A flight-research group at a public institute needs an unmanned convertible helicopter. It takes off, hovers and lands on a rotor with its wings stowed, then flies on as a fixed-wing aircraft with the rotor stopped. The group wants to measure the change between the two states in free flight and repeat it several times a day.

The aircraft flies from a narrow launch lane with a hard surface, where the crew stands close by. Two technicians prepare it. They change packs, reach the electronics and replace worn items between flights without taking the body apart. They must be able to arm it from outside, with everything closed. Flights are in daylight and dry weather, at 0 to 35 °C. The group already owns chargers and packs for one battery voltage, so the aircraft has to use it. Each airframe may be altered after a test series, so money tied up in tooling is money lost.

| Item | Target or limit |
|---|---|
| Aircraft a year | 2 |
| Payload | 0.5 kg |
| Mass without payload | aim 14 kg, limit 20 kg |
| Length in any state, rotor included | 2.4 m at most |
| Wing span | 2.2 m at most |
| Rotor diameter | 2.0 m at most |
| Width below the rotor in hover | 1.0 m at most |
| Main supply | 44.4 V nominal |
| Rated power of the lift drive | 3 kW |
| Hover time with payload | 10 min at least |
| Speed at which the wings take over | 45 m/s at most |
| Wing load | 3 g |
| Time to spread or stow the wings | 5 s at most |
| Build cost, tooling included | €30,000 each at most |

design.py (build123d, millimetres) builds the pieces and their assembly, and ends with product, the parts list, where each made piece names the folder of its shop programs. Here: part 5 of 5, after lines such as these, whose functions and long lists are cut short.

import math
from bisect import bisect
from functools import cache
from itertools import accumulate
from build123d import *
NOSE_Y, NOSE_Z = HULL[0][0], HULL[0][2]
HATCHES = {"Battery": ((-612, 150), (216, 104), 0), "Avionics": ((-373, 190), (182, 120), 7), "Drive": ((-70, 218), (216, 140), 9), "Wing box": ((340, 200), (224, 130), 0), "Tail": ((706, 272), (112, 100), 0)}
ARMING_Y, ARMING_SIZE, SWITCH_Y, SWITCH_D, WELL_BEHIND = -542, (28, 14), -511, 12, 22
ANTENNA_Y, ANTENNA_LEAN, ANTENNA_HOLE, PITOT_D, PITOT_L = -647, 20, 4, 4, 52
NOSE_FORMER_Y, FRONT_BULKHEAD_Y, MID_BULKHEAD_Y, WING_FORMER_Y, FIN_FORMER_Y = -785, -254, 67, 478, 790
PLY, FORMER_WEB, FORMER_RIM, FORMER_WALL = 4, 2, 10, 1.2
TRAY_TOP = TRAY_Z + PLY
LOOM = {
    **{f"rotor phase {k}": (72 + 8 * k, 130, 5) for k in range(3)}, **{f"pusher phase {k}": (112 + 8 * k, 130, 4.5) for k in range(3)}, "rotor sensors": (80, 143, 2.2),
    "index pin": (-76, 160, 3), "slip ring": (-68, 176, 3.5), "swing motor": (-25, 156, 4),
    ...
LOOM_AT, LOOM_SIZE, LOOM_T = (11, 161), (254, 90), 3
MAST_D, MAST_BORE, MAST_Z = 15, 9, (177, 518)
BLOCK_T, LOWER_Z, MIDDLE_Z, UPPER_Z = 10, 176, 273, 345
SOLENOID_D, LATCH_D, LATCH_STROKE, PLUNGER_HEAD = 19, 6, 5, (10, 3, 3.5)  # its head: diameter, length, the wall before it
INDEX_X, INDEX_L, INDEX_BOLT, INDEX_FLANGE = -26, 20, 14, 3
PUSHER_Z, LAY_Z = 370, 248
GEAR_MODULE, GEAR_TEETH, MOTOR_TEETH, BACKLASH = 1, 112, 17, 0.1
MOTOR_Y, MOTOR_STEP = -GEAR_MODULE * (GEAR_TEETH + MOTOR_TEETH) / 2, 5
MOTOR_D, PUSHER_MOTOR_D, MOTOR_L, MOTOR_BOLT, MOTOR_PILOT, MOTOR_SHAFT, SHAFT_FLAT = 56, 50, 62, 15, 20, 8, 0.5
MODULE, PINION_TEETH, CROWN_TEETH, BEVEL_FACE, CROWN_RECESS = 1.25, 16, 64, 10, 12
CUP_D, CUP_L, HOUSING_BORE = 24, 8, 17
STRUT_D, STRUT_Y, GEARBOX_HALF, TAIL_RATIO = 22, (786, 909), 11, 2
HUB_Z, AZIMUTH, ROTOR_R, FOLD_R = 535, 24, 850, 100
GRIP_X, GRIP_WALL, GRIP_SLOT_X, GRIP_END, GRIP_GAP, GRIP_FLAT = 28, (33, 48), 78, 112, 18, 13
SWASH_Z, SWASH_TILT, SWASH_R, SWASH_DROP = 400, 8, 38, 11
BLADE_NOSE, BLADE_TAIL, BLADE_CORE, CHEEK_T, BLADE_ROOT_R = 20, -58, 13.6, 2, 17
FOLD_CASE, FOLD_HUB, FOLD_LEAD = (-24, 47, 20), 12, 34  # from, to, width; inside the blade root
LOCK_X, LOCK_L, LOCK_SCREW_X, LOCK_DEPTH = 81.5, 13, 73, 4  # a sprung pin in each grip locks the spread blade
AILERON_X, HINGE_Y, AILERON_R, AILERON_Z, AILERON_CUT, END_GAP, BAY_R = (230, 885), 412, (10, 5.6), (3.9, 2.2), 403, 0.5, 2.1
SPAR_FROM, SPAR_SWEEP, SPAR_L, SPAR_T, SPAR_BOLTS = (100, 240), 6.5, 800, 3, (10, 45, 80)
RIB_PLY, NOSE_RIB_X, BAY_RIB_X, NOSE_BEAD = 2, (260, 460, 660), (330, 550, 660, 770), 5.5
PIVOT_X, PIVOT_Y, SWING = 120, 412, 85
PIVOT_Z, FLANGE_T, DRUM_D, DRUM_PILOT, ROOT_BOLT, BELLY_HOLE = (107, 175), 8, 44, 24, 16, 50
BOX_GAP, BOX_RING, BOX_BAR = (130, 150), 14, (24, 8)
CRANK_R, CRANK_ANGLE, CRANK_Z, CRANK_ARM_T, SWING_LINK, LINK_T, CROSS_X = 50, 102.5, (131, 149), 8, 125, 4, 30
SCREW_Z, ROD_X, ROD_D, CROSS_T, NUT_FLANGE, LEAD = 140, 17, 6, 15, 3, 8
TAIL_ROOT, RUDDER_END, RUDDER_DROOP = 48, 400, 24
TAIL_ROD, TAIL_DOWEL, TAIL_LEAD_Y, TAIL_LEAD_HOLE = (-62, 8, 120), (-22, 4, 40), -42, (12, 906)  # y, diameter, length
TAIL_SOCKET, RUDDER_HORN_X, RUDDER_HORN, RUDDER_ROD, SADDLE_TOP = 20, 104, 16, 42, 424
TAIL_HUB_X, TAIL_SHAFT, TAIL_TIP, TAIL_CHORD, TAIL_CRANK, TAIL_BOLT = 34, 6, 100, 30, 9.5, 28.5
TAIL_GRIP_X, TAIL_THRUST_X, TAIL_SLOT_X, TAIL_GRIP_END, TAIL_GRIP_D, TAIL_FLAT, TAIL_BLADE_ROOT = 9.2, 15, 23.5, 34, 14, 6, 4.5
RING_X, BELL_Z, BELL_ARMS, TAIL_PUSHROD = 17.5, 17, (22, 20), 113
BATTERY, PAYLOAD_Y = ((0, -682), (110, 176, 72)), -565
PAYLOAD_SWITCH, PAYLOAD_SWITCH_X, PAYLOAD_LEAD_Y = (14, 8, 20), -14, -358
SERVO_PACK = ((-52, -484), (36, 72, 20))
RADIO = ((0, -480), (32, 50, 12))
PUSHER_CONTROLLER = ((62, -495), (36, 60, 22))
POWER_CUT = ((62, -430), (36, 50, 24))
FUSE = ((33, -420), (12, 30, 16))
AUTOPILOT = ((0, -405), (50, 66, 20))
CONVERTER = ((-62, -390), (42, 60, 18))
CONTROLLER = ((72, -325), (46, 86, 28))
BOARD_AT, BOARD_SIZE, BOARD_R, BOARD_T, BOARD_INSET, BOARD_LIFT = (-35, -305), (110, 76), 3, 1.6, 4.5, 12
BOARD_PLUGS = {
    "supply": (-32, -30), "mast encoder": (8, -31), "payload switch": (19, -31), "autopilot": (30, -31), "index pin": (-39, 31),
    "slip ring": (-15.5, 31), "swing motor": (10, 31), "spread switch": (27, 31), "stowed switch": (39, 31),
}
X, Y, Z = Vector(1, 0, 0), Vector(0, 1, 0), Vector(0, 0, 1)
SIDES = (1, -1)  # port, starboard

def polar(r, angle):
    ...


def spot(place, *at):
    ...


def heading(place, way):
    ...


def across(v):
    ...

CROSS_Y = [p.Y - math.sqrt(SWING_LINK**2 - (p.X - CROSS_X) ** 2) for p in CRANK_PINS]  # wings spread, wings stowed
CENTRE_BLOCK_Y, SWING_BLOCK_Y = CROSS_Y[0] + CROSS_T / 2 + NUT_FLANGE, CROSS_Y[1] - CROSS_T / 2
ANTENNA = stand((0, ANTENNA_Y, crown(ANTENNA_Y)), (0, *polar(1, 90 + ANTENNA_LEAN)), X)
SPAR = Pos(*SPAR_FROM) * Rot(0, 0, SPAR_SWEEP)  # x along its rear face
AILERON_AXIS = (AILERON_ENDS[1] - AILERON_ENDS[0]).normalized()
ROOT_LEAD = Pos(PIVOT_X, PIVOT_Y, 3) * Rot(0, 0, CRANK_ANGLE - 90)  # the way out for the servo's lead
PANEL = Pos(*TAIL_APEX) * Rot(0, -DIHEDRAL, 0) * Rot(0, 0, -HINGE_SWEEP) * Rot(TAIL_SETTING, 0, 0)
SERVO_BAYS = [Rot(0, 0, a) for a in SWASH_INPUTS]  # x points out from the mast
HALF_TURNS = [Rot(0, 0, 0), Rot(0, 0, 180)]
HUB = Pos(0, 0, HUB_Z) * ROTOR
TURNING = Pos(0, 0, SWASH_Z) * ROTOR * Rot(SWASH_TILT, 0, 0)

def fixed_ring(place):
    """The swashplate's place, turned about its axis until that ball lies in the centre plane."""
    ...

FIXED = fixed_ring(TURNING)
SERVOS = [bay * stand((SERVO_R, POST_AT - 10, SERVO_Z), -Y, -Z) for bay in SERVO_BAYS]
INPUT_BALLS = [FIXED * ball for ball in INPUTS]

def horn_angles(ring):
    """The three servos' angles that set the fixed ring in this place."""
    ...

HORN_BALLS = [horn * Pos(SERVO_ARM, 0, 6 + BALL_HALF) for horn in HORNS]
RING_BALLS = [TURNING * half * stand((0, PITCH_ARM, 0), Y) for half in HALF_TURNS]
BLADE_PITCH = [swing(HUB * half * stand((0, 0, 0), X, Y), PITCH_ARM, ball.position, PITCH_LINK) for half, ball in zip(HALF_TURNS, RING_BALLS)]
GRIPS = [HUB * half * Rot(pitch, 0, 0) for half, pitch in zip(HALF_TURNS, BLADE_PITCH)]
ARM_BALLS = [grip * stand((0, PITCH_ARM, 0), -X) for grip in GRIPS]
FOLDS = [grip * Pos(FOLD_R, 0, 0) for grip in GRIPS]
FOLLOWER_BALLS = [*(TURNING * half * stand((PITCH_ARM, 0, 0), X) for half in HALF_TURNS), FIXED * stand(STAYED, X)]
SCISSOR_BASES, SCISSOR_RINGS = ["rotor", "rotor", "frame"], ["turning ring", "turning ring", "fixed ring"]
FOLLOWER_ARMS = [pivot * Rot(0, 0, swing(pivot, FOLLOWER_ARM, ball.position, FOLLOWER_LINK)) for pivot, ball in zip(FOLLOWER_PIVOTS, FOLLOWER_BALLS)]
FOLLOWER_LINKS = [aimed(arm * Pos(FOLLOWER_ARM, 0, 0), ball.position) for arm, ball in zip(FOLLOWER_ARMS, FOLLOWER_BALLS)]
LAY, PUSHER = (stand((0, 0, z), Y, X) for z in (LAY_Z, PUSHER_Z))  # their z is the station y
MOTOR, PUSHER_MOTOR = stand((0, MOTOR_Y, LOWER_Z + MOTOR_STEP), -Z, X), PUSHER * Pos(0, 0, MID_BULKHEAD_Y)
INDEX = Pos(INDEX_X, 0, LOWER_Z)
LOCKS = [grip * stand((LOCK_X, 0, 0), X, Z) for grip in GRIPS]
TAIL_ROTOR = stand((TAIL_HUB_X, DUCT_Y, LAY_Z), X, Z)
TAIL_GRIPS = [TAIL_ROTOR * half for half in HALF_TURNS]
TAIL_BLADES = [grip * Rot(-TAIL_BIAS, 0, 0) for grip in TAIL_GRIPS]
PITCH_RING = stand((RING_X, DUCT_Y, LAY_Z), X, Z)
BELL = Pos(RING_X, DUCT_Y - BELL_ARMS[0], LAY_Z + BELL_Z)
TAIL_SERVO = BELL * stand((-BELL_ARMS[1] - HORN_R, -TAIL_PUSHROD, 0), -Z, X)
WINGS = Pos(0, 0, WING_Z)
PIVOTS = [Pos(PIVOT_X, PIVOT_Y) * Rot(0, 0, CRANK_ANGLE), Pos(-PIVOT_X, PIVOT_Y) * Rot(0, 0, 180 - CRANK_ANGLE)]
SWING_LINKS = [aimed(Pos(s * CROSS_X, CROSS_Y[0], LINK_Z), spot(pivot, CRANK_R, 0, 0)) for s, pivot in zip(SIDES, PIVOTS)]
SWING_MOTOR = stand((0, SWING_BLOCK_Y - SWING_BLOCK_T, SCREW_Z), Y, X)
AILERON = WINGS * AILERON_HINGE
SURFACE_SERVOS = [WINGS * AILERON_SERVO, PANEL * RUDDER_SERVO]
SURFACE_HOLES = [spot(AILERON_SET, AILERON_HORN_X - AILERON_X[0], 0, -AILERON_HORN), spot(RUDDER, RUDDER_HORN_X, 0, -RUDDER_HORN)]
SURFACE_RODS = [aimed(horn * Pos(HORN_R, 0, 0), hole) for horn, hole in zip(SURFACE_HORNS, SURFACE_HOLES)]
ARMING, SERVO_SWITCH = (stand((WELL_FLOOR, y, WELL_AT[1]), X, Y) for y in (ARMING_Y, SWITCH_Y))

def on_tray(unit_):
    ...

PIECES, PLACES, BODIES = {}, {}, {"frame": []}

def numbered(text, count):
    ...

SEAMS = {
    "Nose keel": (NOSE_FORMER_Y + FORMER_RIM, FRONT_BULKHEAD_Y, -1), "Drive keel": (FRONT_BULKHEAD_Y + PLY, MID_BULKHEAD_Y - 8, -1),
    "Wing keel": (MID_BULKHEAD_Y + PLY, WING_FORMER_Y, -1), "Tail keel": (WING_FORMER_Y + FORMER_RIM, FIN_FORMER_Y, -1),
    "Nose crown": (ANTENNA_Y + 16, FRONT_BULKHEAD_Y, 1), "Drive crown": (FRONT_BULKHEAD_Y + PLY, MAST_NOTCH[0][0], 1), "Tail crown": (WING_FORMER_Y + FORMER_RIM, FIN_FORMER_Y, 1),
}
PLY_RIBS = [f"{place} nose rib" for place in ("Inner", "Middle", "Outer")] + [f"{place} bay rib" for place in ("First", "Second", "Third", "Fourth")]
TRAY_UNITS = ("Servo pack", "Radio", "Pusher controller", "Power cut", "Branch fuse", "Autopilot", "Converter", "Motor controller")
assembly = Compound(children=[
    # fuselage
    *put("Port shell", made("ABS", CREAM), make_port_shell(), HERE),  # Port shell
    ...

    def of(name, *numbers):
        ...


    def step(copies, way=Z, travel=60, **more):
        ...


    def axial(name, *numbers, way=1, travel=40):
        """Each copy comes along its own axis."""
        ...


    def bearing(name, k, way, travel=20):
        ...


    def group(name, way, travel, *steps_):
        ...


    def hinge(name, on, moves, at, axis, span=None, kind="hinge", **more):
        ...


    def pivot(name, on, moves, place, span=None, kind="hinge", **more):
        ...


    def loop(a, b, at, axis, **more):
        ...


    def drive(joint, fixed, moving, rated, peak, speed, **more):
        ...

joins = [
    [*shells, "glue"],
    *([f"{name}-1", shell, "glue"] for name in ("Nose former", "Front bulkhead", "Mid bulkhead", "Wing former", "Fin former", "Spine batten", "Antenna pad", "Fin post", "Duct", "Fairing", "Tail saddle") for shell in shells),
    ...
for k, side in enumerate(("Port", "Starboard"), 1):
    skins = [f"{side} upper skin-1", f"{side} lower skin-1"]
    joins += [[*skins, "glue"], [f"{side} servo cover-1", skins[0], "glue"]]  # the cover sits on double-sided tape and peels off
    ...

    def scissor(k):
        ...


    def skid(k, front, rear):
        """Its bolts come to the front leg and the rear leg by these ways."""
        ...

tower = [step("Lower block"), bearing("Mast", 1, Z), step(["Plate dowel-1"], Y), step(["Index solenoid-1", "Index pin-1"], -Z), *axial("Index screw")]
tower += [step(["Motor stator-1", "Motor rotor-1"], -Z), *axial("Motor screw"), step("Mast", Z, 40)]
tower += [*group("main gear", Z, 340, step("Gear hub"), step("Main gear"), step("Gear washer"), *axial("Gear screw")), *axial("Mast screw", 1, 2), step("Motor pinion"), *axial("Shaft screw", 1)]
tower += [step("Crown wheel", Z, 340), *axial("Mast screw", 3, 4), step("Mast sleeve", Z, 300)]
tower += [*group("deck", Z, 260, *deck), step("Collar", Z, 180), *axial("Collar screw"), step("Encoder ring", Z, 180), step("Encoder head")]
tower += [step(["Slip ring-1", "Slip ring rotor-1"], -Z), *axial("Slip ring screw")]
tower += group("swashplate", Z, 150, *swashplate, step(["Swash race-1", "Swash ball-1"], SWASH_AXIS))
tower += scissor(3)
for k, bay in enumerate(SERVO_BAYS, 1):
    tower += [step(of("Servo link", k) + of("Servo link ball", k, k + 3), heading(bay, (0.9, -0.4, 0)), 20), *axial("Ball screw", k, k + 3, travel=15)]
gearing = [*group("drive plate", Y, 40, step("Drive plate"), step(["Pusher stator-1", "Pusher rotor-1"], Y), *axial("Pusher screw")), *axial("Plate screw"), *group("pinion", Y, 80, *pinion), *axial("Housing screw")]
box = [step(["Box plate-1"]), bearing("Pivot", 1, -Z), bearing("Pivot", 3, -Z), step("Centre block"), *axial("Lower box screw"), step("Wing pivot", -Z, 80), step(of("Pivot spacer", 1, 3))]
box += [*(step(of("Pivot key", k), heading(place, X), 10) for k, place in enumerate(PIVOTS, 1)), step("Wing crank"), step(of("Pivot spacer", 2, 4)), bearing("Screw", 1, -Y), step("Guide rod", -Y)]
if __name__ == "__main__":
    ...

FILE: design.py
    box += group("swing drive", -Y, 140, step("Swing block"), step(["Swing gearmotor-1", "Lead screw-1"], -Y, 140), *axial("Gearmotor screw"), step(["Limit switch-2"], Y), *group("crosshead", Y, 40, step("Crosshead"), step("Lead nut", Y)))
    box += [step("Swing link"), *axial("Link pivot"), step(["Limit switch-1"])]
    box += [*group("upper plate", Z, 40, step(["Box plate-2"]), bearing("Pivot", 2, Z), bearing("Pivot", 4, Z)), step("Pivot nut"), step("Lead bush"), step("Wing saddle"), *axial("Upper box screw")]

    # the avionics tray
    tray = [step("Tray"), step("Tray rail", -Z), step("Payload switch", -Z), step("Board spacer"), *axial("Spacer screw"), step("Conversion board"), *axial("Board screw"), *(step(name) for name in TRAY_UNITS)]

    # the tail rotor
    fan = [step(["Tail gearbox-1", "Gearbox input-1", "Gearbox output-1"]), *group("spider", X, 40, step("Pitch sleeve"), step("Pitch spider", X), *group("pitch ring", -X, 20, step("Pitch ring"), bearing("Spider", 1, X), *axial("Ring stud")))]
    fan += [step("Bell crank"), *axial("Bell crank pivot"), step("Tail hub", X), *axial("Tail hub pin")]
    for k, grip in enumerate(TAIL_GRIPS, 1):
        fan += [*group(f"tail grip {k}", heading(grip, X), 20, step(of("Tail grip", k)), *axial("Crank pin", k, way=-1)), step(of("Tail thrust race", k) + of("Tail thrust washer", k), heading(grip, X), 30), *axial("Tail grip pivot", k)]

    # the rotor head
    head = [step("Hub"), *axial("Damper"), *axial("Spindle", travel=100), *axial("Head shim")]
    for k, grip in enumerate(GRIPS, 1):
        out = heading(grip, X)
        head += group(f"grip {k}", out, 60, step(of("Grip", k)), bearing("Grip", k, -out), step(of("Pitch arm", k), heading(grip, Y)), *axial("Arm screw", 2 * k - 1, 2 * k))
        head += [step(of("Thrust race", k) + of("Thrust washer", k), out, 80), step(of("Thrust shim", k), out, 80), bearing("Spindle", k, out, 80), *axial("Spindle washer", k, travel=80), *axial("Spindle screw", k, travel=80)]
        head += [step(of("Lock solenoid", k) + of("Lock pin", k), out, 60), *axial("Lock screw", k)]

    order = [*tower, *gearing, step(["Side frame-1"], X), step(["Side frame-2"], -X), *axial("Frame screw", *range(1, 11))]
    order += [step("Mid bulkhead", Y, 440), *axial("Bulkhead washer", 3, 4), *axial("Bulkhead screw"), *group("wing box", Y, 320, *box), *axial("Frame screw", *range(11, 19))]
    order += [*group("front bulkhead", -Y, 40, step("Front bulkhead"), step("Loom plate", -Y), step("Skid socket", Y), step("Tee nut", -Y)), *group("tray", -Y, 40, *tray), step("Nose former", -Y)]
    order += [step("Coupling", Y, 80), *axial("Shaft screw", 2, 3, travel=20), step(["Tail tube-1", "Pusher tube-1"], Y, 380), *axial("Coupling pin", travel=20)]
    order += group("wing former", Y, 600, step("Wing former"), step(of("Bearing cup", 1, 2), -Y), bearing("Tube", 2, -Y), bearing("Tube", 3, -Y))
    order += group("fin former", Y, 300, step("Fin former"), step(["Bearing cup-3"], -Y), bearing("Tube", 4, -Y), step("Tail strut", Y), bearing("Tube", 1, -Y), step(["Slim servo-5", "Slim horn-5"], -Y))
    order += [step("Duct", Y, 110), {"group": "tail rotor", "steps": fan}, {"put": ["@tail rotor"], "path": [[0, 40, 0], [150, 0, 0]]}, *axial("Tube pin", 1), {"put": ["Tail pitch rod-1"], "in_place": "threaded"}]
    for k, grip in enumerate(TAIL_BLADES, 1):
        order += [step(of("Tail blade", k), heading(grip, Y), 20), *axial("Tail blade bolt", k), *axial("Tail blade nut", k)]
    order += [*group("fin post", Y, 60, step("Fin post"), step("Propeller housing", Y), bearing("Propeller", 1, -Y), bearing("Propeller", 2, Y), step("Propeller shaft", Y, 120)), *axial("Tube pin", 2)]
    port = [step("Port shell"), *(step(f"{bay} hatch frame", -X, 30) for bay in HATCHES), *axial("Hatch insert", travel=10), step("Arming well", -X, 60), step(["Arming plug-1", "Servo switch-1"], X)]
    order += [step("Starboard shell", -X, 250), step("Spine batten", X), step("Antenna pad", X), *skid(2, [[0, 0, 40], [320, 0, 0]], [[0, 0, -26], [320, 0, 0]])]
    order += [*group("port shell", X, 250, *port), *({"put": [f"{seam} tape-1"], "in_place": "poured"} for seam in SEAMS)]
    order += skid(1, [[0, 100, 170], [180, 0, 0]], [[30, 0, 0], [0, 40, 50], [150, 0, 0]])  # through the drive hatch and the wing box hatch
    order += [*axial("Spine screw"), *axial("Antenna"), *axial("Pitot tube", way=-1, travel=120)]
    order += [step("Follower block", Z, 90), *axial("Follower screw"), *scissor(1), *scissor(2)]
    for k in (1, 2):
        order += [step(of("Pitch link", k) + of("Pitch link ball", k, k + 2), heading(RING_BALLS[k - 1], Z), 20), *axial("Ball screw", k + 6)]
    order += [step("Fairing", Z, 200), *group("head", Z, 60, *head), *axial("Mast screw", 5, 6), *axial("Ball screw", 9, 10)]
    for k, grip in enumerate(GRIPS, 1):
        up = heading(grip, Z)
        blade = [step(of("Blade", k)), step(of("Nose bar", k), -up, 10), step(of("Root plate", 2 * k), -up), step(of("Fold gearmotor", k) + of("Fold hub", k), up), step(of("Root plate", 2 * k - 1), up)]
        order += group(f"blade {k}", heading(grip, X), 60, *blade, *axial("Root rivet", *range(4 * k - 3, 4 * k + 1)))
        order += [*axial("Blade bolt", k), *axial("Blade nut", k)]
    order += [step("Tail saddle"), *axial("Saddle screw")]
    for k, (side, flip) in enumerate((("Port", Vector), ("Starboard", across)), 1):
        out, ends = flip(heading(PANEL, X)), (2 * k - 1, 2 * k)
        panel = [step(f"{side} tail panel"), step(of("Tail rod", k) + of("Tail dowel", k), -out, 110), step(of("Slim servo", k + 2) + of("Slim horn", k + 2), -flip(heading(PANEL, Z)))]
        panel += [*group(f"{side} ruddervator", -out, 12, step(f"{side} ruddervator"), *axial("Ruddervator pin", *ends)), {"put": of("Ruddervator rod", k), "in_place": "threaded"}]
        wing = [step(f"{side} lower skin"), *group(f"{side} spar", Z, 60, step(f"{side} root fitting"), step(of("Spar", k), -Y), *axial("Spar screw", *range(3 * k - 2, 3 * k + 1)))]
        wing += [*(step(f"{side} {rib} rib") for rib in ("root", "inner", "servo", "outer")), step(of("Rear web", k)), step([f"{name}-{k}" for name in PLY_RIBS]), step(of("Slim servo", k) + of("Slim horn", k))]
        wing += [*group(f"{side} aileron", Y, 60, step(f"{side} inner aileron"), step(of("Hinge lug", k), -Y, 20), *axial("Middle pin", k), step(f"{side} outer aileron", flip(AILERON_AXIS), 20)), *axial("Aileron pin", *ends, travel=18), {"put": of("Aileron rod", k), "in_place": "threaded"}]
        wing += [{"put": [f"{side} nose bead-1"], "in_place": "poured"}, step(f"{side} upper skin"), step(f"{side} servo cover"), step(of("Wing drum", k))]
        order += [*group(f"{side} tail", out, 40, *panel), *group(f"{side} wing", -Z, 60, *wing), *axial("Root bolt", *range(4 * k - 3, 4 * k + 1), travel=55)]
    order += [step("Saddle washer", Y, 10), step("Outrigger", Y, 20), *axial("Skid bolt"), *axial("Skid nut", 1, 2, travel=10)]
    order += [step("Propeller", Y), step("Propeller washer", Y), step("Propeller nut", Y), {"put": ["Battery-1"], "path": [[0, HATCHES["Battery"][0][0] - BATTERY[0][1] - 2, 0], [0, 0, 6], [220, 0, 0]]}]
    order += [{"put": of("Battery strap"), "in_place": "tied"}, *(step(f"{bay} hatch", X) for bay in HATCHES), *axial("Hatch screw")]

    def swash(lift, tilt=0):
        """The servos' moves for a swashplate lifted and tilted forward by so much."""
        angles = horn_angles(fixed_ring(Pos(0, 0, SWASH_Z + lift) * Rot(tilt, 0, 0)))
        return {name: round(a - b, 2) for name, a, b in zip(numbered("swash servo", 3), angles, horn_angles(FIXED))}

    tail_travel = round(TAIL_CRANK * math.sin(math.radians(20)), 2)
    joints = [
        hinge("main rotor", "frame", "rotor", (0, 0, HUB_Z), Z),
        pivot("layshaft", "frame", "layshaft", LAY),
        pivot("motor", "frame", "motor", MOTOR),
        pivot("pusher", "frame", "pusher", PUSHER),
        pivot("rotor index", "frame", "index pin", INDEX, [0, LATCH_STROKE], "slide", after={"main rotor": -AZIMUTH}),
        hinge("collective", "frame", "swash ball", TURNING.position, Z, [0, 7.8], "slide"),
        pivot("cyclic", "swash ball", "turning ring", TURNING, [-2 * SWASH_TILT, 2 * SWASH_TILT], "ball"),  # 8 degrees each way from level, counted from the tilted rest
        pivot("swash bearing", "turning ring", "fixed ring", TURNING),
        pivot("tail rotor", "frame", "tail rotor", TAIL_ROTOR),
        pivot("tail pitch", "tail rotor", "spider", TAIL_ROTOR, [-tail_travel, tail_travel], "slide"),
        pivot("spider bearing", "spider", "pitch ring", PITCH_RING),
        pivot("bell crank", "frame", "bell crank", BELL),
        pivot("tail servo", "frame", "tail servo", TAIL_SERVO, [-13, 13]),
        pivot("tail pitch rod", "tail servo", "tail pitch rod", PLACES["Tail pitch rod"][0]),
        pivot("lead screw", "frame", "lead screw", SWING_MOTOR),
        hinge("crosshead", "frame", "crosshead", (0, CROSS_Y[0], SCREW_Z), -Y, [0, CROSS_Y[0] - CROSS_Y[1]], "slide"),
    ]
    loops = [
        loop("bell crank", "pitch ring", spot(BELL, 0, BELL_ARMS[0], 0), Z),
        loop("tail pitch rod", "bell crank", spot(BELL, -BELL_ARMS[1], 0, 0), Z),
    ]

    # hover takes 1.7 kW, 10 Nm at the rotor's 1550 rpm, with the motor at 79 % of its free speed; the tail rotor gives 25 N where 11 N balance that
    # to convert, the pusher's own motor speeds the aircraft up to 40 m/s; then the rotor's motor brakes it into the battery and creeps it round to the index pin
    drives = [
        drive("main rotor", "Motor stator-1", "Motor rotor-1", 16, 22, 9300),
        drive("pusher", "Pusher stator-1", "Pusher rotor-1", 3, 4, 49500),
        drive("rotor index", "Index solenoid-1", "Index pin-1", 6, 12, 100),
        drive("tail servo", "Slim servo-5", "Slim horn-5", 0.8, 0.9, 400),
        drive("port wing swing", "Swing gearmotor-1", "Lead screw-1", 14, 28, 22, brake=True),  # the crosshead takes the starboard wing along
    ]
    for k, name in enumerate(numbered("swash servo", 3)):
        joints += [pivot(name, "frame", name, SERVOS[k], [swash(0)[name] + a for a in (-16.5, 41.5)]), pivot(f"servo link {k + 1}", name, f"servo link {k + 1}", HORN_BALLS[k], [-15, 15], "ball")]
        loops += [loop(f"servo link {k + 1}", "fixed ring", INPUT_BALLS[k].position, heading(INPUT_BALLS[k], Z), type="ball")]
        drives += [drive(name, f"Swash servo-{k + 1}", f"Swash horn-{k + 1}", 2.5, 3, 600)]
    for k, (arm, link) in enumerate(zip(numbered("follower arm", 3), numbered("follower link", 3))):
        joints += [pivot(arm, SCISSOR_BASES[k], arm, FOLLOWER_ARMS[k]), pivot(link, arm, link, FOLLOWER_LINKS[k])]
        loops += [loop(link, SCISSOR_RINGS[k], FOLLOWER_BALLS[k].position, heading(FOLLOWER_BALLS[k], Z), type="ball")]
    for k, (n, side, flip) in enumerate(((1, "port", Vector), (2, "starboard", across))):
        way = SIDES[k]
        joints += [
            hinge(f"blade pitch {n}", "rotor", f"grip {n}", spot(GRIPS[k], GRIP_WALL[0], 0, 0), heading(GRIPS[k], X), [round(a - BLADE_PITCH[k], 1) for a in (-11, 20)]),
            hinge(f"blade fold {n}", f"grip {n}", f"blade {n}", FOLDS[k].position, heading(FOLDS[k], Z) * way, [0, 90], after={f"blade lock {n}": LATCH_STROKE}),
            hinge(f"blade lock {n}", f"grip {n}", f"lock pin {n}", LOCKS[k].position, -heading(LOCKS[k], Z), [0, LATCH_STROKE], "slide"),
            pivot(f"pitch link {n}", f"grip {n}", f"pitch link {n}", ARM_BALLS[k], [-15, 15], "ball"),
            hinge(f"tail blade {n}", "tail rotor", f"tail blade {n}", spot(TAIL_GRIPS[k], TAIL_GRIP_X + 3, 0, 0), heading(TAIL_GRIPS[k], X), [-20, 20]),
            hinge(f"{side} wing swing", "frame", f"{side} wing", spot(PIVOTS[k], 0, 0, SCREW_Z), Z * way, [0, SWING]),
            pivot(f"{side} swing link", "crosshead", f"{side} swing link", SWING_LINKS[k]),
        ]
        loops += [
            loop(f"pitch link {n}", "turning ring", RING_BALLS[k].position, heading(RING_BALLS[k], Z), type="ball"),
            loop("spider", f"tail blade {n}", spot(TAIL_GRIPS[k], 6, TAIL_CRANK, 0), heading(TAIL_GRIPS[k], X), type="slot", along=list(heading(TAIL_GRIPS[k], Y))),
            loop(f"{side} swing link", f"{side} wing", spot(SWING_LINKS[k], SWING_LINK, 0, 0), Z),
        ]
        drives += [drive(f"blade fold {n}", f"Fold hub-{n}", f"Fold gearmotor-{n}", 2, 5, 30), drive(f"blade lock {n}", f"Lock solenoid-{n}", f"Lock pin-{n}", 3, 6, 100)]
        for j, (surface, on, line, span) in enumerate((("aileron", f"{side} wing", AILERON, [-20, 20]), ("ruddervator", "frame", PANEL * Pos(RUDDER_HORN_X, 0, 0), [RUDDER_DROOP - 25, RUDDER_DROOP + 25]))):
            name, axis = f"{side} {surface}", flip(heading(line, X)) * way
            joints += [
                hinge(name, on, name, flip(line.position), axis, span),
                hinge(f"{name} servo", on, f"{name} servo", flip(SURFACE_SERVOS[j].position), axis),
                hinge(f"{name} rod", f"{name} servo", f"{name} rod", flip(SURFACE_RODS[j].position), axis),
            ]
            loops += [loop(f"{name} rod", name, flip(SURFACE_HOLES[j]), axis)]
            drives += [drive(name, f"Slim servo-{2 * j + n}", f"Slim horn-{2 * j + n}", 0.8, 1, 350)]

    def lead(d, colour, *points):
        """A cable through points on the frame, or (body, point); it leaves and meets its ends along its first and last stretch."""
        stops = [(p[0], Vector(p[1])) if isinstance(tuple(p)[0], str) else ("frame", Vector(p)) for p in points]
        legs = [b[1] - a[1] for a, b in zip(stops, stops[1:])]
        ways = [legs[0], *(a / a.length**2 + b / b.length**2 for a, b in zip(legs, legs[1:])), legs[-1]]
        return {"d": d, "finish": f"{colour} rubber", "through": [[body, list(at), list(way.normalized())] for (body, at), way in zip(stops, ways)]}

    def on(body, place, *points):
        return [(body, spot(place, *p)) for p in points]

    def top(unit_, x=0, y=0, rise=6):
        """Out of the top of a unit on the tray."""
        return [spot(on_tray(unit_), x, y, unit_[1][2] + z) for z in (0, rise)]

    def arch(d, colour, first, last, lift):
        return lead(d, colour, *first, (first[1] + last[1]) / 2 + Z * lift, *last[::-1])

    def between(d, colour, first, last, x=0):
        """From the back of a unit to the front of the next."""
        return lead(d, colour, spot(on_tray(first), x, first[1][1] / 2, 6), spot(on_tray(first), x, last[0][1] - first[0][1] - last[1][1] / 2, 6))

    def plug(name):
        x, y = BOARD_PLUGS[name]
        return [Vector(BOARD_AT[0] + x, BOARD_AT[1] + y, TRAY_TOP + BOARD_LIFT + BOARD_T + z) for z in (0, 16)]

    def through_front(name):
        """Straight through the loom plate and the front bulkhead."""
        x, z, _ = LOOM[name]
        return [(x, FRONT_BULKHEAD_Y + y, z) for y in (-LOOM_T - 1, 0, PLY, 14)]

    def servo_lead(channel, name):
        start, (x, z, _) = top(AUTOPILOT, 5 * channel - 17.5, 27), LOOM[name]
        return [*start, (start[1].X * 0.7 + x * 0.3, -350, z - 4), (x, -290, z), *through_front(name)]

    def aileron_lead(channel, way, side):
        flip = Vector if way > 0 else across
        aft = [(way * 102, -60, 163), (way * 100, MID_BULKHEAD_Y, 176), (way * 112, 340, 222), (way * (PIVOT_X - 1), PIVOT_Y - 16, 218)]
        down = [(PIVOT_X, PIVOT_Y, z) for z in (196, PIVOT_Z[1], PIVOT_Z[0])]
        out = [*(spot(WINGS * ROOT_LEAD, *p) for p in ((-1, 0, 16), (-1, 0, 8), (7, 0, 0), (27, 0, 0))), *(spot(WINGS, x, 375, 3.5) for x in (AILERON_X[0] - 16, AILERON_X[0] + 8)), spot(WINGS, BAY_RIB_X[0], 366, 3.5)]
        end = [spot(SURFACE_SERVOS[0], 16, 0, z) for z in (-52, -40.5)]
        return lead(2.2, "orange", *servo_lead(channel, f"{side} aileron"), *aft, *((f"{side} wing", flip(Vector(p))) for p in down + out + end))

    def ruddervator_lead(channel, way, side):
        x, y = TAIL_LEAD_HOLE
        aft = [(92, -60, 184), (84, MID_BULKHEAD_Y, 226), (76, 200, 280), (48, WING_FORMER_Y, 335), (CUP_D, FIN_FORMER_Y - 20, PUSHER_Z), (CUP_D, FIN_FORMER_Y + 12, PUSHER_Z), (x + 4, y - 22, PUSHER_Z + 2), (x, y - 1, 390), (x, y, 402)]
        panel = [spot(PANEL, s, TAIL_LEAD_Y, 0) for s in (25, 36, TAIL_ROOT, RUDDER_HORN_X - 40.5)]
        return lead(2.2, "orange", *servo_lead(channel, f"{side} ruddervator"), *((Vector if way > 0 else across)(Vector(p)) for p in aft + panel))

    def fold_lead(k):
        """Up the mast, close under the grip, round the nut on the inside of the fold, and through the lower root plate."""
        half, way, hole = HUB * HALF_TURNS[k], SIDES[k], FOLD_R + FOLD_LEAD
        mast = on("rotor", half, *((0, -1.2, z - HUB_Z) for z in (LOWER_Z + 10, LOWER_Z + 30, MAST_Z[1] - 12, MAST_Z[1] - 4)), (0, -3.5, -14), (0, -9.5, -12), (1, -16, -12))
        grip = on(f"grip {k + 1}", GRIPS[k], (9, -20, -12.5), (21, -13, -13), (36, -5, -15.4), (60, 0, -15.8), (82, way * 7, -14.6))
        blade = on(f"blade {k + 1}", GRIPS[k], (FOLD_R, way * 9.5, -15), (116, way * 5, -16.5), (hole - 8, 0, -17.5), (hole - 2.4, 0, -15.1), (hole, 0, -9.5), (hole, 0, -BLADE_CORE / 2))
        return lead(2, "black", *mast, *grip, *blade)

    def lock_lead(k):
        """Beside the fold motor's lead, and up into the grip."""
        mast = on("rotor", HUB * HALF_TURNS[k], *((-1.9, -1, z - HUB_Z) for z in (LOWER_Z + 10, LOWER_Z + 30, MAST_Z[1] - 12, MAST_Z[1] - 4)), (-1.9, -3.6, -13.6), (-1.9, -9.5, -12.2), (-1.2, -18, -12.4))
        grip = on(f"grip {k + 1}", GRIPS[k], (8, -22.5, -13), (22, -15, -14), (37, -7, -16), (LOCK_SCREW_X - 10, -2.5, -20.5), (LOCK_SCREW_X - 2.4, -0.4, -19.4), (LOCK_SCREW_X, 0, -14), (LOCK_SCREW_X, 0, -SOLENOID_D / 2))
        return lead(1.5, "black", *mast, *grip)

    def rotor_phase(k):
        """Under the port frame, to the front of the motor."""
        x, z, d = LOOM[f"rotor phase {k}"]
        end = [spot(MOTOR, *polar(r, 106 - 16 * k), 8) for r in (45, MOTOR_D / 2)]
        return lead(d, "black", (x, CONTROLLER[0][1] + CONTROLLER[1][1] / 2, z), *through_front(f"rotor phase {k}"), (x - 30, -185 + 4 * k, 136), (end[0].X + 6, -138, 160), *end)

    def pusher_phase(k):
        """Low along the port side, and up behind the mid bulkhead."""
        (x, z, d), (at, size) = LOOM[f"pusher phase {k}"], PUSHER_CONTROLLER
        side, y = at[0] + size[0] / 2, at[1] - 8 * k
        start = [(side, y, z - 8), (side + 8, y, z - 8), (x, y + x - side, z - 4)]
        aft = [(x, -60, z), (x, MID_BULKHEAD_Y + PLY, z + 4), (x, 112, 178), (x - 12, 112, 262), (x - 46, 90, 326 + 5 * k)]
        return lead(d, "black", *start, *through_front(f"pusher phase {k}"), *aft, *(spot(PUSHER_MOTOR, *polar(r, 38 - 13 * k), 8) for r in (42, PUSHER_MOTOR_D / 2)))

    def behind(place, x=0):
        """Out of the back of a unit in the arming well."""
        return [spot(place, x, 0, -WELL_BEHIND - z) for z in (0, 8)]

    def beside_motor(x, z):
        """Between the rotor's motor and the starboard frame."""
        return [(x + 2, -130, z), (x, MOTOR_Y, z), (-41, 0, z)]

    # Rails:  44.4 V, 125 A   battery > arming plug with its fuse > remote power cut > both motor controllers; two leads of 10 mm2
    #         44.4 V, 7.5 A   power cut > branch fuse > converter
    #         24 V, 6 A       converter > conversion board
    #         7.4 V, 12 A     servo pack > servo switch > autopilot > radio and servos; it stays live when the power is cut
    #         5 V, 0.1 A      the conversion board's regulator > its processor and the encoders
    # Rotor motor (88 A rated, 117 A peak) and its Hall sensors: motor controller, three black leads of 6 mm2 and a grey one; throttle from the autopilot
    # Pusher motor (72 A rated, 96 A peak): pusher controller, three black leads along the port side; throttle from the autopilot
    # Index pin and its switch: switch Q1 and an input of the board, blue lead
    # Fold motors: bridges U3 and U4; blade locks: switch Q2; each blade's locked and folded switches: board inputs; one lead to the slip ring, then four up the mast
    # The board lets the rotor start only with both blades locked and the index pin back, and the first time after arming only with the payload switch pressed
    # Swing motor and its encoder: bridge U5, one lead under the frame; its two limit switches, the mast encoder and the payload switch: board inputs, grey leads
    # Three swash servos, two aileron servos (through the hollow pivots), two ruddervator servos, tail servo: autopilot, orange leads
    # Each aileron and ruddervator lead has a plug where its panel comes off, and every hole on its way passes that plug; the plugs aren't drawn
    # Stop: the radio opens the power cut by a yellow lead of its own; the pitot tube's hose ends on the autopilot
    # Aft of the loom plate the leads are tied to the side frames and formers, and on the head they run in braided sleeving; ties and sleeving aren't drawn
    cables = [
        lead(6.5, "red", *top(BATTERY, 14, 72, 12), (22, -590, 228), *behind(ARMING, -7)[::-1]),
        lead(6.5, "red", *behind(ARMING, 7), (40, -524, 226), (38, -490, 198), (50, -452, 170), *top(POWER_CUT, -8, -14, 10)[::-1]),
        lead(6.5, "black", *top(BATTERY, -2, 72, 8), (2, -585, 212), (20, -515, 182), (58, -462, 168), *top(POWER_CUT, 8, -14, 8)[::-1]),
        *(between(6.5, colour, POWER_CUT, CONTROLLER, x) for colour, x in (("red", -4), ("black", 8))),
        *(between(5, colour, PUSHER_CONTROLLER, POWER_CUT, x) for colour, x in (("red", -6), ("black", 6))),
        *(rotor_phase(k) for k in range(3)),
        *(pusher_phase(k) for k in range(3)),
        lead(2.2, "grey", *top(CONTROLLER, 8, 26, 4), (80, -275, 145), *through_front("rotor sensors"), (62, -170, 144), (36, -122, 152), *(spot(MOTOR, *polar(r, 58), 8) for r in (40, MOTOR_D / 2))),
        lead(3, "red", *(spot(on_tray(FUSE), x, 0, 8) for x in (POWER_CUT[0][0] - POWER_CUT[1][0] / 2 - FUSE[0][0], FUSE[1][0] / 2))),
        arch(4, "red", top(FUSE, 0, 8, 14), top(CONVERTER, 0, -20, 12), 34),
        arch(4, "red", top(CONVERTER, -5, 18, 12), plug("supply"), 18),
        lead(3, "red", *top(SERVO_PACK, 6, -20), (-20, -508, 205), (30, -508, 244), *behind(SERVO_SWITCH, -2)[::-1]),
        lead(3, "red", *behind(SERVO_SWITCH, 2), (36, -490, 236), (-8, -440, 180), *top(AUTOPILOT, -16, -20)[::-1]),
        between(2.5, "grey", RADIO, AUTOPILOT),
        arch(2, "yellow", top(RADIO, 8, 12, 18), top(POWER_CUT, -10, 4), 14),
        arch(2, "grey", top(AUTOPILOT, 16, -22), top(PUSHER_CONTROLLER, -10, 0, 4), 14),
        arch(2, "grey", top(AUTOPILOT, 20, 8), top(CONTROLLER, -12, -30, 4), 16),
        arch(2.5, "grey", top(AUTOPILOT, 0, 12), plug("autopilot"), 48),
        lead(
            2, "grey", *((PAYLOAD_SWITCH_X, y, TRAY_TOP - 14) for y in (PAYLOAD_Y + PAYLOAD_SWITCH[0] / 2, PAYLOAD_Y + 20, PAYLOAD_LEAD_Y - 32, PAYLOAD_LEAD_Y - 16)),
            *((PAYLOAD_SWITCH_X, PAYLOAD_LEAD_Y + y, TRAY_TOP + z) for y, z in ((0.5, -2), (2, 10))), *plug("payload switch")[::-1],
        ),
        lead(2, "black", *top(RADIO, -6, -16), (-6, -520, 205), (0, -610, 232), spot(ANTENNA, 0, 0, -22), spot(ANTENNA, 0, 0, -8)),
        lead(2.5, "white", *((0, NOSE_Y + PITOT_L + y, NOSE_Z) for y in (0.2, 0.7)), (0, -776.6, 144.6), (0, -774, 151), (-2, -774, 176), (-5, -771, 184), (-9, -762, 187.5), (-20, -600, 188), (-12, -445, 160), *top(AUTOPILOT, -4, -24)[::-1]),
        lead(2.2, "orange", *servo_lead(3, "swash servo 1"), (-76, -80, 240), (-68, 6, 296), *(spot(SERVOS[0], 20, 0, z) for z in (-45, -37))),
        lead(2.2, "orange", *servo_lead(4, "swash servo 2"), (16, -150, 215), (20, -90, 285), *(spot(SERVOS[1], 20, 0, z) for z in (-48, -37))),
        lead(2.2, "orange", *servo_lead(5, "swash servo 3"), (68, -80, 250), (66, -4, 294), *(spot(SERVO_BAYS[2], x, 42, 302) for x in (38, 30))),
        aileron_lead(7, 1, "port"),
        aileron_lead(0, -1, "starboard"),
        ruddervator_lead(6, 1, "port"),
        ruddervator_lead(1, -1, "starboard"),
        lead(2.2, "orange", *servo_lead(2, "tail servo"), (-90, -60, 205), (-86, MID_BULKHEAD_Y, 246), (-52, WING_FORMER_Y, 300), *(spot(TAIL_SERVO, 8, y, -32) for y in (30, 5))),
        lead(3, "blue", *plug("index pin"), *through_front("index pin"), (-76, -120, 150), (-58, -25, 130), (-31, -3, 134), *(spot(INDEX, 0, 0, -INDEX_L - z) for z in (8, 0))),
        lead(3.5, "black", *plug("slip ring"), (-56, -275.5, 160), (-64, -269.5, 173), *through_front("slip ring"), (-64, -150, 140), (-45, -50, 108), (-8, -6, 116), *((0, 0, LOWER_Z - z) for z in (36, 28))),
        *(make(k) for make in (fold_lead, lock_lead) for k in (0, 1)),
        lead(4, "black", *plug("swing motor"), (-25, -269.5, 151), *through_front("swing motor"), *beside_motor(-37, 145), (-26, MID_BULKHEAD_Y, 141), *(spot(SWING_MOTOR, 0, 0, z) for z in (-90, -66))),
        lead(2.2, "grey", *plug("spread switch"), *through_front("spread switch"), *beside_motor(-35, 150), (-28, MID_BULKHEAD_Y, 154), (-8, 200, 172), (0, 300, 176), *((0, CENTRE_BLOCK_Y - y, BOX_GAP[1] + 3) for y in (18, 8))),
        lead(2.2, "grey", *plug("stowed switch"), *through_front("stowed switch"), *beside_motor(-33, 154), (-22, MID_BULKHEAD_Y, 160), (6, 200, 176), (10, SWING_BLOCK_Y - 16, 180), *((10, SWING_BLOCK_Y + 3, SCREW_Z + z) for z in (26, 18))),
        lead(2.2, "grey", *plug("mast encoder"), (-50, -310, 186), *through_front("mast encoder"), (-58, -80, 290), (-54, -14, 356), *(spot(PLACES["Encoder head"][0], 0, y, 7) for y in (24, 6))),
    ]

    def surfaces(roll, pitch):
        return {"port aileron": roll, "starboard aileron": -roll, "port ruddervator": RUDDER_DROOP + pitch, "starboard ruddervator": RUDDER_DROOP + pitch}

    def folded(angle):
        return {"blade fold 1": angle, "blade fold 2": angle}

    def parked(stroke):
        return {"rotor index": stroke, "blade lock 1": stroke, "blade lock 2": stroke}

    stowed = CROSS_Y[0] - CROSS_Y[1]
    show = [
        {"move": {"main rotor": -AZIMUTH, **swash(1.6), **surfaces(0, 0)}, "seconds": 0.5},
        {"move": parked(LATCH_STROKE), "seconds": 0.15},
        {"move": {"pusher": 360, **folded(90)}, "seconds": 1.1},
        {"move": {"pusher": 720, **surfaces(20, 20)}, "seconds": 0.5, "steady": True},
        {"move": {"pusher": 1200, **surfaces(-20, -20)}, "seconds": 0.7, "steady": True},
        {"move": {"pusher": 1440, **folded(0), **surfaces(0, 0)}, "seconds": 1.1},
        {"move": parked(0), "seconds": 0.15},
        {"move": {"main rotor": 240, "crosshead": stowed / 2, "tail servo": 12, **swash(6.5)}, "seconds": 1.1, "steady": True},
        {"move": {"main rotor": 510, "crosshead": stowed, "tail servo": -6, **swash(5, 4)}, "seconds": 1.1, "steady": True},
    ]
    latches = {"rotor index": ["Index pin-1", "Index solenoid-1"], **{f"blade lock {n}": [f"Lock pin-{n}", f"Lock solenoid-{n}"] for n in (1, 2)}}

    product = {
        "name": "HADA convertible unmanned helicopter",
        "yearly": 2,
        "pieces": PIECES,
        "bodies": BODIES,
        "joins": joins,
        "joints": joints,
        "loops": loops,
        "couples": [
            {"follows": "layshaft", "drive": "main rotor", "ratio": CROWN_TEETH / PINION_TEETH, "between": ["Bevel pinion-1", "Crown wheel-1"], "unit": True},
            {"follows": "motor", "drive": "main rotor", "ratio": GEAR_TEETH / MOTOR_TEETH, "between": ["Motor pinion-1", "Main gear-1"]},
            {"follows": "tail rotor", "drive": "layshaft", "ratio": TAIL_RATIO, "between": ["Gearbox output-1", "Gearbox input-1"], "unit": True},
            {"follows": "lead screw", "drive": "crosshead", "ratio": 360 / LEAD, "between": ["Lead screw-1", "Lead nut-1"], "unit": True},
        ],
        "stops": [
            {"joint": "crosshead", "at": 0, "between": ["Lead nut-1", "Centre block-1"]},
            {"joint": "crosshead", "at": stowed, "between": ["Crosshead-1", "Swing block-1"]},
            *({"joint": joint, "at": at, "between": pair_} for joint, pair_ in latches.items() for at in (0, LATCH_STROKE)),
        ],
        "drives": drives,
        "tools": [{"on": "Tray-1", "at": [0, PAYLOAD_Y, TRAY_TOP], "payload_kg": 0.5}],
        "balances": True,
        "cables": cables,
        "order": order,
        "show": show,
        "spec": {
            "grams": 14000,
            "volts": 44.4,
            "watts": 3000,
            "loads": [
                *({"on": f"Blade-{k + 1}", "newtons": 3600, "way": list(heading(grip, X)), "at": list(spot(grip, 470, 0, -3))} for k, grip in enumerate(GRIPS)),  # the pull at 1550 rpm
                *({"on": f"Spar-{k + 1}", "newtons": 230, "way": list(Z), "at": list(flip(spot(WINGS * SPAR, 360, -SPAR_T / 2, 0)))} for k, flip in enumerate((Vector, across))),  # the lift at 3 g
            ],
        },
    }
